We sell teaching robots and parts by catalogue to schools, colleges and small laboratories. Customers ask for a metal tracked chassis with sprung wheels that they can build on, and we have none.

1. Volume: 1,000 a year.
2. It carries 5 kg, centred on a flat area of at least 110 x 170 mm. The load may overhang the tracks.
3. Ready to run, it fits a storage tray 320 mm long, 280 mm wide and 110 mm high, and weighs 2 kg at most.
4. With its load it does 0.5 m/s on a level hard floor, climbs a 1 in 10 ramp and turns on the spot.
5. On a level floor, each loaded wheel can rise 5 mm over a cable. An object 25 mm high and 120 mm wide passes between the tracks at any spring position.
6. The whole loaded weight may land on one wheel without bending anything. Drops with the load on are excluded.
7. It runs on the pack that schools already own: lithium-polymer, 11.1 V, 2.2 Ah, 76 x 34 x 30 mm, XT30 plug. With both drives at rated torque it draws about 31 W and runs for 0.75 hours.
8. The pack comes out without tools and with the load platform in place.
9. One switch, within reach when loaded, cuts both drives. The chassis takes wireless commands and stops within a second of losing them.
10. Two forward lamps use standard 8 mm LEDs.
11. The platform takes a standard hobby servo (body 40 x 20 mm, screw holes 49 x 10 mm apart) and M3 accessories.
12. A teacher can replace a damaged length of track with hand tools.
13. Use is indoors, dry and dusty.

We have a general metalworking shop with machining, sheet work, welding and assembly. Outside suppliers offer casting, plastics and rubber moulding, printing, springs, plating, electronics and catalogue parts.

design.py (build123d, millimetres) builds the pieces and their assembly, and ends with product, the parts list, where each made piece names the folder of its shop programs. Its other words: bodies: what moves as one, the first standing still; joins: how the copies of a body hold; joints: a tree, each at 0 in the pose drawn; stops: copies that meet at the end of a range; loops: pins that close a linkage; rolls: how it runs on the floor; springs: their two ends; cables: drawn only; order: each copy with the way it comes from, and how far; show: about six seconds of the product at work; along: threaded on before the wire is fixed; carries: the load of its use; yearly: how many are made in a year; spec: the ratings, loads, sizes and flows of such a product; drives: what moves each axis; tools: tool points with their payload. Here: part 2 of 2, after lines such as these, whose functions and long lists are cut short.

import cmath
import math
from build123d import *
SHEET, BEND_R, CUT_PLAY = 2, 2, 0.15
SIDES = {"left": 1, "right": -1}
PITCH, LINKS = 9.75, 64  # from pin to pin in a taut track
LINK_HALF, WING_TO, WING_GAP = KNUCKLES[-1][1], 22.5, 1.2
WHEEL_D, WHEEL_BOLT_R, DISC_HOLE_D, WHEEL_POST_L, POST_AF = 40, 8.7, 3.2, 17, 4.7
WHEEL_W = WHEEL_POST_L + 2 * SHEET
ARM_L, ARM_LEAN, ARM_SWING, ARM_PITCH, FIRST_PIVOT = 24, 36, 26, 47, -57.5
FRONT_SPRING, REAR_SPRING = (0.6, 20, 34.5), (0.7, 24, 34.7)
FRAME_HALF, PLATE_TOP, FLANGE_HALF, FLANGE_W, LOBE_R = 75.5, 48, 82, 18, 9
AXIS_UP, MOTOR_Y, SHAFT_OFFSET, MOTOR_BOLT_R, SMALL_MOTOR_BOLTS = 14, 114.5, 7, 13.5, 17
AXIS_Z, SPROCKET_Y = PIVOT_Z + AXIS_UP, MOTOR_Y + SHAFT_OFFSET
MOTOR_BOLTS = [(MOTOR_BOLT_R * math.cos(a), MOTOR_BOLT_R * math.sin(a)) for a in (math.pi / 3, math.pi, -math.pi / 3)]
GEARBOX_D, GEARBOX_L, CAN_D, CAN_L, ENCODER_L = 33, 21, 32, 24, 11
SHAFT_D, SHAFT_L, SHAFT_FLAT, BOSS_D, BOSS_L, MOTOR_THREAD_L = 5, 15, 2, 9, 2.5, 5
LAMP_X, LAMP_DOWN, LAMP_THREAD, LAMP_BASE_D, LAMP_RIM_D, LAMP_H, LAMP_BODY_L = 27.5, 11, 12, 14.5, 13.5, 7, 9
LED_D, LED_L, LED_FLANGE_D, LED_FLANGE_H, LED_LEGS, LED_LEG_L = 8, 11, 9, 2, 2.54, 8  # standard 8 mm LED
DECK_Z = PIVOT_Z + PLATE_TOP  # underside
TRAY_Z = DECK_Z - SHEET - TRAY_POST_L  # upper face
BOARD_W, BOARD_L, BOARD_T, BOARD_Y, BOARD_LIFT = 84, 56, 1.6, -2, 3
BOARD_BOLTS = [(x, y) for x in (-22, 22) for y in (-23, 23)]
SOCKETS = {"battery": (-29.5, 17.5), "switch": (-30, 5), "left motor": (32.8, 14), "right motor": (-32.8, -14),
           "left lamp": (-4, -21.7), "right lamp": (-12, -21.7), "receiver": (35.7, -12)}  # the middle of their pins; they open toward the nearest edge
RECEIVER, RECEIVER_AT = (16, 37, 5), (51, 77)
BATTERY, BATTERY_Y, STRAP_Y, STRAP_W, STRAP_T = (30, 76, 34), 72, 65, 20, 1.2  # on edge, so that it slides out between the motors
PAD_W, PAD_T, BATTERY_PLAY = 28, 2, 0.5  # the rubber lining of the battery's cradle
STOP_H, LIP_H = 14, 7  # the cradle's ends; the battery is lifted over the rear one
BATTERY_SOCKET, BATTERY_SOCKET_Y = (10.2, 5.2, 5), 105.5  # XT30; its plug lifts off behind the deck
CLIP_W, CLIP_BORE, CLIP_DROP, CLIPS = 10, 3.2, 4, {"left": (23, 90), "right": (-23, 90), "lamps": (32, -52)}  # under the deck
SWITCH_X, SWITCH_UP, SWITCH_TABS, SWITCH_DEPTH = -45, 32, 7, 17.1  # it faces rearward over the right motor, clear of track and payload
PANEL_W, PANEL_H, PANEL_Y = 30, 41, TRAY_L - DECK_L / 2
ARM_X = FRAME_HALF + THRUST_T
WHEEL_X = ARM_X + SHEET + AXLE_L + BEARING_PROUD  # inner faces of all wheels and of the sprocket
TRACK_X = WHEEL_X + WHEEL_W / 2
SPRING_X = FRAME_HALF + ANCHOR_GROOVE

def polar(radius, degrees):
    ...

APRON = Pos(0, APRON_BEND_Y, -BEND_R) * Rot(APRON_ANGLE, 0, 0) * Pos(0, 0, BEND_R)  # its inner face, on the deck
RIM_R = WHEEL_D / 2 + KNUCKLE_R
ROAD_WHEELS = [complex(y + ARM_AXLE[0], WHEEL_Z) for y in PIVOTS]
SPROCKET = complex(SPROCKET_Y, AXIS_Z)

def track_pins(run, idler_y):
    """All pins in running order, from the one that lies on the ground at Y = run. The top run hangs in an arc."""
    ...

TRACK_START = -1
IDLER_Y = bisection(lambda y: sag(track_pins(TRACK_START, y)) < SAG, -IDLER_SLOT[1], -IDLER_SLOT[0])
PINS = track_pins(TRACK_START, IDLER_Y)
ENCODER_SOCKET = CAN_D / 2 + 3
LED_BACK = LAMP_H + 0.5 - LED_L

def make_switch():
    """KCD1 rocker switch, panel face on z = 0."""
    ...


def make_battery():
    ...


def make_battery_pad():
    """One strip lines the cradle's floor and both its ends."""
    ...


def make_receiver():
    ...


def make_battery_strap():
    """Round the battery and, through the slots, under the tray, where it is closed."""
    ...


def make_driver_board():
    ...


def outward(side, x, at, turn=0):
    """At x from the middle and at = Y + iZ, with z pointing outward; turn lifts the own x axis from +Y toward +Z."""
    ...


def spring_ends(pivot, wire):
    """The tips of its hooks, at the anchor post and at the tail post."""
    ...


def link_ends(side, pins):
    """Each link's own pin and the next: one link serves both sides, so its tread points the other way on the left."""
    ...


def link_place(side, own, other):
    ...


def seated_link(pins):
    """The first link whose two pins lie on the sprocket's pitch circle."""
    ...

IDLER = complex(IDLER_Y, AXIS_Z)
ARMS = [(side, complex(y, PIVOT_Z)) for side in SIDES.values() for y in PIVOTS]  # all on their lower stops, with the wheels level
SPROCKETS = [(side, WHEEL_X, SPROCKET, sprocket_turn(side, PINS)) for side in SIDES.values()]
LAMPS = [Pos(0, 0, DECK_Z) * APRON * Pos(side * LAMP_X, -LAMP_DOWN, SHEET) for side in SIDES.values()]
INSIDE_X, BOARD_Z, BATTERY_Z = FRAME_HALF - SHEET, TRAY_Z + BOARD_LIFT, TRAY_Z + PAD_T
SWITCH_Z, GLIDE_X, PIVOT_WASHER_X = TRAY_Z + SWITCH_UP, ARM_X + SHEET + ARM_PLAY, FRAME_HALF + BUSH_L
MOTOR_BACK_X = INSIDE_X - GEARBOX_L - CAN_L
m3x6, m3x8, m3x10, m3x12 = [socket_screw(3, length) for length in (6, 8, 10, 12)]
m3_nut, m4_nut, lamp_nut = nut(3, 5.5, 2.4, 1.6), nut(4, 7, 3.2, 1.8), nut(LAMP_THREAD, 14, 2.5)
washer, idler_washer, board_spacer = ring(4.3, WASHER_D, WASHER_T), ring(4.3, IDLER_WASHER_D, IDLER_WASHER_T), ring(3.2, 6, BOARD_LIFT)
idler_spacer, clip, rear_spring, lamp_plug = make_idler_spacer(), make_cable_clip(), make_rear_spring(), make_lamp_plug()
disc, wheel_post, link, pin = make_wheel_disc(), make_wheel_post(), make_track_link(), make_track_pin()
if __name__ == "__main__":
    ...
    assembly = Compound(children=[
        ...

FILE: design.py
        *[outward(side, TRACK_X + LINK_HALF, own) * pin for side in SIDES.values() for own, other in link_ends(side, PINS)],  # Track pin
        Pos(0, BOARD_Y, BOARD_Z) * make_driver_board(),  # Driver board-1
        *[Pos(x, BOARD_Y + y, TRAY_Z) * board_spacer for x, y in BOARD_BOLTS],  # Board spacer
        *[Pos(x, BOARD_Y + y, BOARD_Z + BOARD_T) * m3x12 for x, y in BOARD_BOLTS],  # Board screw
        *[Pos(x, BOARD_Y + y, TRAY_Z - SHEET) * Rot(180, 0, 0) * m3_nut for x, y in BOARD_BOLTS],  # Board nut
        Pos(0, BATTERY_Y, TRAY_Z) * make_battery_pad(),  # Battery pad-1
        Pos(0, BATTERY_Y, BATTERY_Z) * make_battery(),  # Battery-1
        Pos(0, STRAP_Y, TRAY_Z) * make_battery_strap(),  # Battery strap-1
        *[Pos(*at, DECK_Z) * clip for at in CLIPS.values()],  # Cable clip
        Pos(*RECEIVER_AT, TRAY_Z) * make_receiver(),  # Receiver-1
        Pos(SWITCH_X, PANEL_Y, SWITCH_Z) * Rot(-90, 0, 0) * make_switch(),  # Main switch-1
    ])


# ---------------------------------------------------------------- product

def made(folder, material, finish, **more):
    return {"folder": folder, "material": material, "finish": finish, **more}


def female(d, pitch, start, end):
    return {"male": False, "d": d, "pitch": pitch, "from": list(start), "to": list(end)}


SHEET_ALLOY, SILVER, STAINLESS = "aluminium 5052-H32", "aluminium", "stainless steel"
ARM_STEEL = "stainless spring steel 301"  # a knock of 90 N on a wheel twists the arm to 280 MPa, which soft 304 doesn't bear
GEAR_MOTOR = "gear motor 33GB-520 12 V 15 W, spur gearbox 30:1, 330 rpm unloaded, 0.3 N m at 1.3 A, 2.3 A stalled, with Hall encoder"
BEARING = "flanged ball bearing MF84ZZ 4 x 8 x 3"

pieces = {
    "Deck": made("deck", SHEET_ALLOY, SILVER),
    "Left side plate": made("left_side_plate", SHEET_ALLOY, SILVER),
    "Right side plate": made("right_side_plate", SHEET_ALLOY, SILVER),
    "Tray": made("tray", SHEET_ALLOY, SILVER),
    "Tray post": made("tray_post", "brass C360", "brass"),
    "Swing arm": made("swing_arm", ARM_STEEL, STAINLESS),
    "Stop pin": made("stop_pin", "stainless steel 304", STAINLESS, set=True),
    "Tail post": made("tail_post", "stainless steel 304", STAINLESS, set=True),
    "Anchor post": made("anchor_post", "stainless steel 304", STAINLESS, set=True),
    "Idler spacer": made("idler_spacer", "aluminium 6061-T6", SILVER),
    "Pivot bush": made("pivot_bush", "brass C360", "brass"),
    "Spring": made("spring", "spring steel", "zinc steel"),
    "Rear spring": made("rear_spring", "spring steel", "blackened steel"),
    "Wheel disc": made("wheel_disc", SHEET_ALLOY, SILVER),
    "Wheel post": made("wheel_post", "brass C360", "brass"),
    "Bearing spacer": made("bearing_spacer", "aluminium 6061-T6", SILVER),
    "Axle": made("axle", "stainless steel 303", STAINLESS),
    "Coupling": made("coupling", "aluminium 6061-T6", SILVER),
    "Inner sprocket": made("inner_sprocket", SHEET_ALLOY, SILVER),
    "Outer sprocket": made("outer_sprocket", SHEET_ALLOY, SILVER),
    "Track link": made("track_link", "acetal (POM)", "#1d1d24 plastic"),
    "Track pin": made("track_pin", "stainless steel 304", STAINLESS),
    "Driver board": made("driver_board", "FR4", "green plastic"),
    "Gear motor": {"bought": GEAR_MOTOR, "finish": "zinc steel", "grams": 94,
                   "threads": [female(3, 0.5, (x - SHAFT_OFFSET, y, 0), (x - SHAFT_OFFSET, y, -MOTOR_THREAD_L)) for x, y in MOTOR_BOLTS]},
    "Motor shaft": {"bought": GEAR_MOTOR, "finish": "steel", "grams": 4},
    "Encoder": {"bought": GEAR_MOTOR, "finish": "black plastic", "grams": 7},
    "Bearing outer ring": {"bought": BEARING, "finish": "steel", "grams": 0.5},
    "Bearing inner ring": {"bought": BEARING, "finish": "steel", "grams": 0.2},
    "Lamp holder": {"bought": "chrome reflector holder M12 x 0.75, size 8", "finish": "chrome", "material": "brass", "grams": 6,
                    "threads": [{"male": True, "d": LAMP_THREAD, "pitch": 0.75, "from": [0, 0, 0], "to": [0, 0, -LAMP_BODY_L]}]},
    "LED": {"bought": "LED 8 mm white 3.2 V 20 mA", "finish": "clear", "grams": 0.7},
    "Lamp plug": {"bought": "nylon retaining plug for a size 8 holder", "finish": "white plastic", "material": "PA6", "grams": 0.4},
    "Lamp nut": {"bought": "panel nut M12 x 0.75", "finish": "chrome", "material": "brass", "grams": 1, "threads": [female(LAMP_THREAD, 0.75, (0, 0, 0), (0, 0, 2.5))]},
    "Battery": {"bought": "lithium-polymer battery pack 3S 11.1 V 2.2 Ah, 10 A, with protection board and thermistor", "finish": "black plastic", "grams": 165},
    "Battery pad": {"bought": "self-adhesive anti-slip strip 28 x 2, 96 long", "finish": "black rubber", "material": "rubber", "grams": 6},
    "Cable clip": {"bought": "self-adhesive cable clip 3 mm", "finish": "black plastic", "material": "PA6", "grams": 0.3},
    "Battery strap": {"bought": "hook-and-loop strap 20 x 200", "finish": "black fabric", "material": "fabric", "grams": 3},
    "Receiver": {"bought": "Bluetooth serial receiver 5 V 40 mA, sleeved, self-adhesive", "finish": "black plastic", "material": "PVC", "grams": 4},
    "Main switch": {"bought": "SWITCH rocker", "finish": "black plastic"},
    "Board spacer": {"bought": "nylon spacer 3.2 x 6 x 3", "finish": "white plastic", "material": "PA6", "grams": 0.1},
    "Idler washer": {"bought": "penny washer 4.3 x 16 x 1", "finish": STAINLESS, "material": "stainless steel 304", "grams": 1.5},
    "Inner thrust washer": {"bought": "carbon-filled PTFE washer 8.4 x 16 x 1", "finish": "black plastic", "material": "PTFE", "grams": 0.3},
    "Outer thrust washer": {"bought": "carbon-filled PTFE washer 6.1 x 9 x 0.5", "finish": "black plastic", "material": "PTFE", "grams": 0.04},
    **{name: {"bought": "lock washer DIN 127 4.1 x 7.6 x 0.9", "finish": STAINLESS, "material": "stainless steel 304", "grams": 0.2} for name in ("Axle lock washer", "Idler lock washer")},
    "Pivot screw": {"bought": "ISO4762 M4x12", "finish": "blackened steel"},
    "Pivot washer": {"bought": "ISO7089 M4", "finish": "blackened steel"},
    # Screws without a lock nut or lock washer are set with medium thread locker, which "joins" leaves out
    **{name: {"bought": size, "finish": STAINLESS} for name, size in {
        "Deck screw": "ISO4762 M3x10", "Tray screw": "ISO4762 M3x8", "Disc screw": "ISO4762 M3x8", "Motor screw": "ISO4762 M3x6", "Board screw": "ISO4762 M3x12",
        "Axle screw": "ISO4762 M4x8", "Idler screw": "ISO4762 M4x12", "Sprocket screw": "ISO4762 M4x10", "Axle end screw": "ISO7380 M2.5x6",
        "Set screw": "ISO4026 M3x4", "Pivot nut": "ISO10511 M4", "Board nut": "ISO10511 M3"}.items()},
}


def of(piece, group, count=1):
    """The names of a group's copies, where each group has count of that piece."""
    return [f"{piece}-{group * count + k + 1}" for k in range(count)]


def point(side, x, at):
    return [side * x, at.real, at.imag]


def hinge(name, on, at, axis=(1, 0, 0), **more):
    return {"name": name, "type": "hinge", "on": on, "moves": name, "at": at, "axis": list(axis), **more}


def put(copies, way, travel):
    return {"put": copies, "from": list(way), "travel": travel}


def wheel_steps(w, out, back):
    """Wheel w, built aside and put on its axle."""
    discs, outer, inner, screws = of("Wheel disc", w, 2), of("Bearing outer ring", w, 2), of("Bearing inner ring", w, 2), of("Disc screw", w, 6)
    return [{"put": discs[:1]}, put([outer[0], inner[0]], out, 5), put(of("Wheel post", w, 3), out, 5), put(screws[::2], back, 10), put(of("Axle", w), back, 25),
            put(of("Bearing spacer", w), out, 22), {"group": f"wheel face {w + 1}", "steps": [{"put": discs[1:]}, put([outer[1], inner[1]], back, 5)]},
            put([f"@wheel face {w + 1}"], out, 6), put(screws[1::2] + of("Axle end screw", w), out, 10)]


def bend(pins, k):
    """How far the track is bent inward at pin k."""
    return math.degrees(cmath.phase((pins[(k + 1) % LINKS] - pins[k]) / (pins[k] - pins[k - 1])))


LEFT, RIGHT, FORWARD, REARWARD = (1, 0, 0), (-1, 0, 0), (0, -1, 0), (0, 1, 0)
ABOVE, BELOW, APRON_OUT, APRON_IN = (0, 0, 1), (0, 0, -1), tuple(APRON.z_axis.direction), tuple(-APRON.z_axis.direction)
LINK_SWING, SEATED, CLOSING = (-90, 62), seated_link(PINS), 36  # a hinge bends so far backward and inward
STRANDS = [(k, k - 1) for k in range(SEATED + 1, CLOSING)] + [(k, k + 1) for k in range(SEATED - 1, CLOSING - LINKS - 1, -1)]  # link, and the link that it hangs on

bodies, joints, joins, stops, springs, loops, drives, sides = {"frame": ["Deck-1"]}, [], [], [], [], [], [], []
for s, (name, side) in enumerate(SIDES.items()):
    out, back, plate = (side, 0, 0), (-side, 0, 0), f"{name.capitalize()} side plate-1"
    steps = [{"put": [plate]}, put(of("Anchor post", s, 4), out, 5), put(of("Tray post", s, 4), BELOW, 5),
             put(of("Gear motor", s) + of("Motor shaft", s) + of("Encoder", s), back, 20), put(of("Motor screw", s, 3), out, 8)]
    joins += [[post, plate, "press"] for post in of("Tray post", s, 4)]
    for k in range(5):
        w, a = 5 * s + k, 4 * s + k
        wheel = f"{name} road wheel {k + 1}" if k < 4 else f"{name} idler"
        bodies[wheel] = of("Wheel disc", w, 2) + of("Wheel post", w, 3) + of("Disc screw", w, 6) + of("Bearing outer ring", w, 2)
        joins += [[outer, disc, "press"] for outer, disc in zip(of("Bearing outer ring", w, 2), of("Wheel disc", w, 2))]
        if k == 4:
            joints.append(hinge(wheel, "frame", point(side, WHEEL_X + WHEEL_W / 2, IDLER)))
            steps += [{"group": wheel, "steps": wheel_steps(w, out, back)}, put(of("Idler spacer", s), out, 5), put([f"@{wheel}"], out, 30),
                      put(of("Idler washer", s), back, 5), put(of("Idler lock washer", s), back, 5), put(of("Idler screw", s), back, 12)]
            continue
        arm_name, pivot = f"{name} arm {k + 1}", ARMS[a][1]
        bodies[arm_name] = [c for piece in ("Swing arm", "Stop pin", "Tail post", "Axle lock washer", "Axle screw") for c in of(piece, a)]
        bodies[arm_name] += of("Axle", w) + of("Bearing spacer", w) + of("Axle end screw", w) + of("Bearing inner ring", w, 2)
        joints += [hinge(arm_name, "frame", point(side, ARM_X + SHEET / 2, pivot), (-1, 0, 0), range=[0, ARM_SWING]),
                   hinge(wheel, arm_name, point(side, WHEEL_X + WHEEL_W / 2, ROAD_WHEELS[k]))]
        stops += [{"joint": arm_name, "at": end, "between": [*of("Stop pin", a), plate]} for end in (0, ARM_SWING)]
        kind, wire = ("Spring", FRONT_SPRING[0]) if k < 2 else ("Rear spring", REAR_SPRING[0])
        coil, (anchor_end, tail_end) = of(kind, 2 * s + k % 2), spring_ends(pivot, wire)
        springs.append({"copy": coil[0], "from": ["frame", point(side, SPRING_X, anchor_end)], "to": [arm_name, point(side, SPRING_X, tail_end)]})
        joins += [[*of(pin, a), *of("Swing arm", a), "stake"] for pin in ("Stop pin", "Tail post")] + [[*of("Anchor post", a), plate, "stake"]]
        riveted = {"group": f"{name} lever {k + 1}", "steps": [{"put": of("Swing arm", a)}, put(of("Stop pin", a), back, 5), put(of("Tail post", a), out, 5)]}
        steps += [{"group": arm_name, "steps": [*wheel_steps(w, out, back), riveted, put([f"@{riveted['group']}"], back, 8),
                                                put(of("Axle lock washer", a), back, 4), put(of("Axle screw", a), back, 10)]},
                  put(of("Pivot bush", a), out, 5), put(of("Inner thrust washer", a), out, 6), put([f"@{arm_name}"], out, 40), put(of("Outer thrust washer", a), out, 4),
                  put(of("Pivot washer", a), out, 4), put(of("Pivot screw", a), out, 14), put(of("Pivot nut", a), back, 8), put(coil, ABOVE, 15)]
    sprocket, screws = f"{name} sprocket", of("Disc screw", 10 + s, 6)
    bodies[sprocket] = [c for piece in ("Motor shaft", "Coupling", "Set screw", "Inner sprocket", "Outer sprocket", "Sprocket screw") for c in of(piece, s)] + of("Wheel post", 10 + s, 3) + screws
    joints.append(hinge(sprocket, "frame", point(side, FRAME_HALF, SPROCKET)))
    drives.append({"joint": sprocket, "by": of("Gear motor", s) + of("Motor shaft", s), "rated": 0.3, "peak": 0.35, "speed": 330 * 6})  # peak: at the bridge's limit
    steps += [put(of("Coupling", s), out, 15), put(of("Set screw", s), (0, *polar(1, SPROCKETS[s][3])), 6),
              {"group": sprocket, "steps": [{"put": of("Inner sprocket", s)}, put(of("Wheel post", 10 + s, 3), out, 5), put(screws[::2], back, 10),
                                            put(of("Outer sprocket", s), out, 5), put(screws[1::2], out, 10)]},
              put([f"@{sprocket}"], out, 25), put(of("Sprocket screw", s), out, 12)]
    links, pins, link_names = of("Track link", s, LINKS), of("Track pin", s, LINKS), [f"{name} link {k + 1}" for k in range(LINKS)]
    for k in range(LINKS):
        bodies[link_names[k]] = [links[k], pins[k]]
        joins.append([pins[k], links[k], "press"])
    joints.append(hinge(link_names[SEATED], sprocket, point(side, TRACK_X, PINS[SEATED + 1]), limp=True, range=[0, 60]))
    for k, parent in STRANDS:
        way, bent = k - parent, bend(PINS, max(k, parent))
        joints.append(hinge(link_names[k], link_names[parent], point(side, TRACK_X, PINS[max(k, parent)]), (way, 0, 0), limp=True, range=[round(a - bent, 1) for a in LINK_SWING]))
    loops.append({"between": link_names[CLOSING - 1:CLOSING + 1], "at": point(side, TRACK_X, PINS[CLOSING]), "axis": [1, 0, 0]})
    track = [put([link], tuple(link_place(side, *ends).z_axis.direction), 10) for link, ends in zip(links, link_ends(side, PINS))]
    steps += [*track, put(pins, out, 40)]
    sides.append({"group": f"{name} side", "steps": steps})

joins += [["Main switch-1", "Tray-1", "snap"], ["Battery strap-1", "Battery-1", "tie"], ["Receiver-1", "Tray-1", "glue"], ["Battery pad-1", "Tray-1", "glue"]]
joins += [[clip, "Deck-1", "glue"] for clip in of("Cable clip", 0, len(CLIPS))]
joins += [[plug, holder, "press"] for plug, holder in zip(of("Lamp plug", 0, 2), of("Lamp holder", 0, 2))]
order = [
    {"put": ["Tray-1"]}, put(of("Wheel post", 18, 2), ABOVE, 5), put(of("Tray screw", 4, 2), BELOW, 10),
    put(of("Board spacer", 0, 4), ABOVE, 10), put(["Driver board-1"], ABOVE, 45), put(of("Board screw", 0, 4), ABOVE, 12),
    put(of("Board nut", 0, 4), BELOW, 6), put(["Main switch-1"], REARWARD, 20), put(["Receiver-1", "Battery pad-1"], ABOVE, 45),
    sides[0], put(["@left side"], LEFT, 70), put(of("Tray screw", 0, 4), BELOW, 10),
    sides[1], put(["@right side"], RIGHT, 70), put(of("Tray screw", 1, 4), BELOW, 10),
    {"group": "deck", "steps": [{"put": ["Deck-1"]}, put(of("Lamp holder", 0, 2), APRON_OUT, 15), put(of("Lamp nut", 0, 2), APRON_IN, 12), put(of("LED", 0, 2), APRON_IN, 20),
                                put(of("Lamp plug", 0, 2), APRON_IN, 12), put(of("Cable clip", 0, len(CLIPS)), BELOW, 5)]},
    put(["@deck"], ABOVE, 40), put(of("Deck screw", 0, 8), ABOVE, 12),
    {"put": ["Battery-1"], "path": [[0, 0, LIP_H - PAD_T + 0.4], [0, 115, 0]]}, {"put": ["Battery strap-1"], "in_place": "threaded"},
]


def running(name, run):
    """Every joint of one side when its track has run so many mm."""
    pins = track_pins(TRACK_START + run, IDLER_Y)
    turn = math.degrees(cmath.phase((pins[SEATED] - SPROCKET) / (PINS[SEATED] - SPROCKET)))
    values = {f"{name} sprocket": turn, f"{name} link {SEATED + 1}": 0, f"{name} idler": math.degrees(run / RIM_R)}
    values |= {f"{name} road wheel {k + 1}": math.degrees(run / (WHEEL_D / 2)) for k in range(4)}
    values |= {f"{name} link {k % LINKS + 1}": bend(pins, max(k, parent)) - bend(PINS, max(k, parent)) for k, parent in STRANDS}
    return {joint: round(value, 3) for joint, value in values.items()}


def driving(start, end, seconds):
    """Both tracks from start to end, each given as (left, right) in links."""
    count = 8 * max(abs(b - a) for a, b in zip(start, end))
    runs = [[PITCH * (a + (b - a) * (k + 1) / count) for a, b in zip(start, end)] for k in range(count)]
    return [{"move": running("left", left) | running("right", right) | {"roll": round((left + right) / 2, 3)}, "seconds": seconds / count, "steady": True} for left, right in runs]


show = [{"light": True, "seconds": 0.4}, *driving((0, 0), (4, 4), 1.8),
        *[{"move": {f"{name} arm {j + 1}": ARM_SWING * (j == k) for name in SIDES for j in range(4)}, "seconds": 0.35} for k in range(5)],
        *driving((4, 4), (2, 2), 0.9), *driving((2, 2), (0, 4), 1.1)]

BATTERY_PITCH, SWITCH_PITCH, LAMP_PITCH, PLUG_Z = 5, 3.96, 2, BOARD_Z + BOARD_T + 3  # XT30, JST VH and PH; the leads' keyed plugs aren't drawn


def cable(d, colour, *way):
    return {"d": d, "finish": f"{colour} rubber", "through": [["frame", list(at), list(heading)] for at, heading in way]}


def lead_out(name, way, dx=0, dy=0):
    """From the pins of a socket straight out to the board's edge."""
    x, y = SOCKETS[name][0] + dx, SOCKETS[name][1] + dy
    return [((x, BOARD_Y + y, PLUG_Z), way), ((way[0] * BOARD_W / 2 or x, BOARD_Y + (way[1] * BOARD_L / 2 or y), PLUG_Z), way)]


def through_clip(name, way, dx=0, dz=0):
    x, y = CLIPS[name]
    return [((x + dx, y + end * way[1] * CLIP_W / 4, DECK_Z - CLIP_DROP + dz), way) for end in (-1, 1)]


# Rails:
#   11.1 V, 5 A: battery - XT30 leads - J1 - fuse F1 - J2 (JST VH, which takes no XT30) - switch leads - main switch, which is the stop and cuts both drives
#   5 V, 0.2 A: regulator U3, for the controller U4, the encoders, the lamps and the receiver
# Left and right motor (2.3 A stalled): H-bridges U1 and U2, which limit them to 1.5 A, by two cores of the six-core leads on J3 and J4.
#   U4 shuts a bridge off when its encoder stands for 0.5 s under drive, and both when commands stop for 0.5 s
# Encoders (10 mA each): 5 V, ground and two channels to U4, by the other four cores
# Lamps (18 mA each): 5 V through R5 and R6, by the lamp leads on J5 and J6: red from pin 1 to the anode, black from pin 2 to the cathode
# Receiver (40 mA): 5 V, ground and the serial port of U4, by the four-core lead on J7
cables = [cable(2.4, "black", *lead_out("receiver", LEFT), ((52, -3, TRAY_Z + 4), REARWARD), ((52, 12, TRAY_Z + 2), REARWARD),
                ((RECEIVER_AT[0], RECEIVER_AT[1] - RECEIVER[1] / 2, TRAY_Z + RECEIVER[2] / 2), REARWARD))]
MOTOR_LEAD_WAYS = {"left": [((54, 27, PLUG_Z), REARWARD), ((38, 60, 72), (-0.7, 0.8, 0.8))], "right": [((-55, -3, 66), (0, 1, 1)), ((-40, 48, 87), (0.6, 1, 0.1))]}
for name, side in SIDES.items():
    encoder = (side * (MOTOR_BACK_X - ENCODER_L / 2), MOTOR_Y, AXIS_Z + ENCODER_SOCKET)
    cables.append(cable(3, "black", *lead_out(f"{name} motor", (side, 0, 0)), *MOTOR_LEAD_WAYS[name], *through_clip(name, REARWARD),
                        ((encoder[0], MOTOR_Y - 11, DECK_Z - CLIP_DROP), REARWARD), (encoder, BELOW)))
for pole, colour in ((1, "red"), (-1, "black")):
    top = BATTERY_Z + BATTERY[2]
    cables.append(cable(1.8, colour, *lead_out("battery", RIGHT, dy=-pole * BATTERY_PITCH / 2), ((-52 - pole * 2, 28, PLUG_Z + 3), (0, 1, 0.5)),
                        ((-20 - pole * 2, 62 + pole, top + 3), (1, 1, 0)), ((-pole * BATTERY_PITCH / 2, BATTERY_SOCKET_Y - 9, top + 4), REARWARD),
                        ((-pole * BATTERY_PITCH / 2, BATTERY_SOCKET_Y, top - 4), BELOW)))
    tab = (SWITCH_X + pole * SWITCH_TABS / 2, PANEL_Y - SWITCH_DEPTH, SWITCH_Z)
    cables.append(cable(1.8, "red", *lead_out("switch", RIGHT, dy=pole * SWITCH_PITCH / 2), ((-58 + pole * 1.2, 19, PLUG_Z + 2), REARWARD),
                        ((-55 + pole * 2, 48, PLUG_Z + 10), (0.3, 1, 0.7)), (tab, REARWARD)))
    for lamp, (name, side) in zip(LAMPS, SIDES.items()):
        lane, leg = BOARD_Y - BOARD_L / 2 - 9 + 1.2 * side - 0.6 * pole, (lamp * Pos(-pole * LED_LEGS / 2, 0, LED_BACK - LED_LEG_L)).position
        cables.append(cable(1, colour, *lead_out(f"{name} lamp", FORWARD, dx=-pole * LAMP_PITCH / 2), ((4, lane, PLUG_Z), LEFT), ((22, lane, PLUG_Z), LEFT),
                            ((34, lane, 71), ABOVE), *through_clip("lamps", FORWARD, 0.55 * side, 0.55 * pole), (leg, APRON_OUT)))

product = {"name": "Shock-absorbing tracked chassis", "yearly": 1000, "pieces": pieces, "bodies": bodies, "joins": joins, "joints": joints, "stops": stops,
           "loops": loops, "rolls": {"along": list(FORWARD), "wheels": []}, "springs": springs, "drives": drives, "cables": cables, "order": order, "show": show,
           "tools": [{"on": "Deck-1", "at": [0, 0, DECK_Z + SHEET], "payload_kg": 5}], "carries": [{"on": ["Deck-1"], "newtons": 50}],
           "spec": {"grams": 1600, "size": [None, 282, None], "volts": 11.1, "watts": 31, "run_hours": 0.75}}
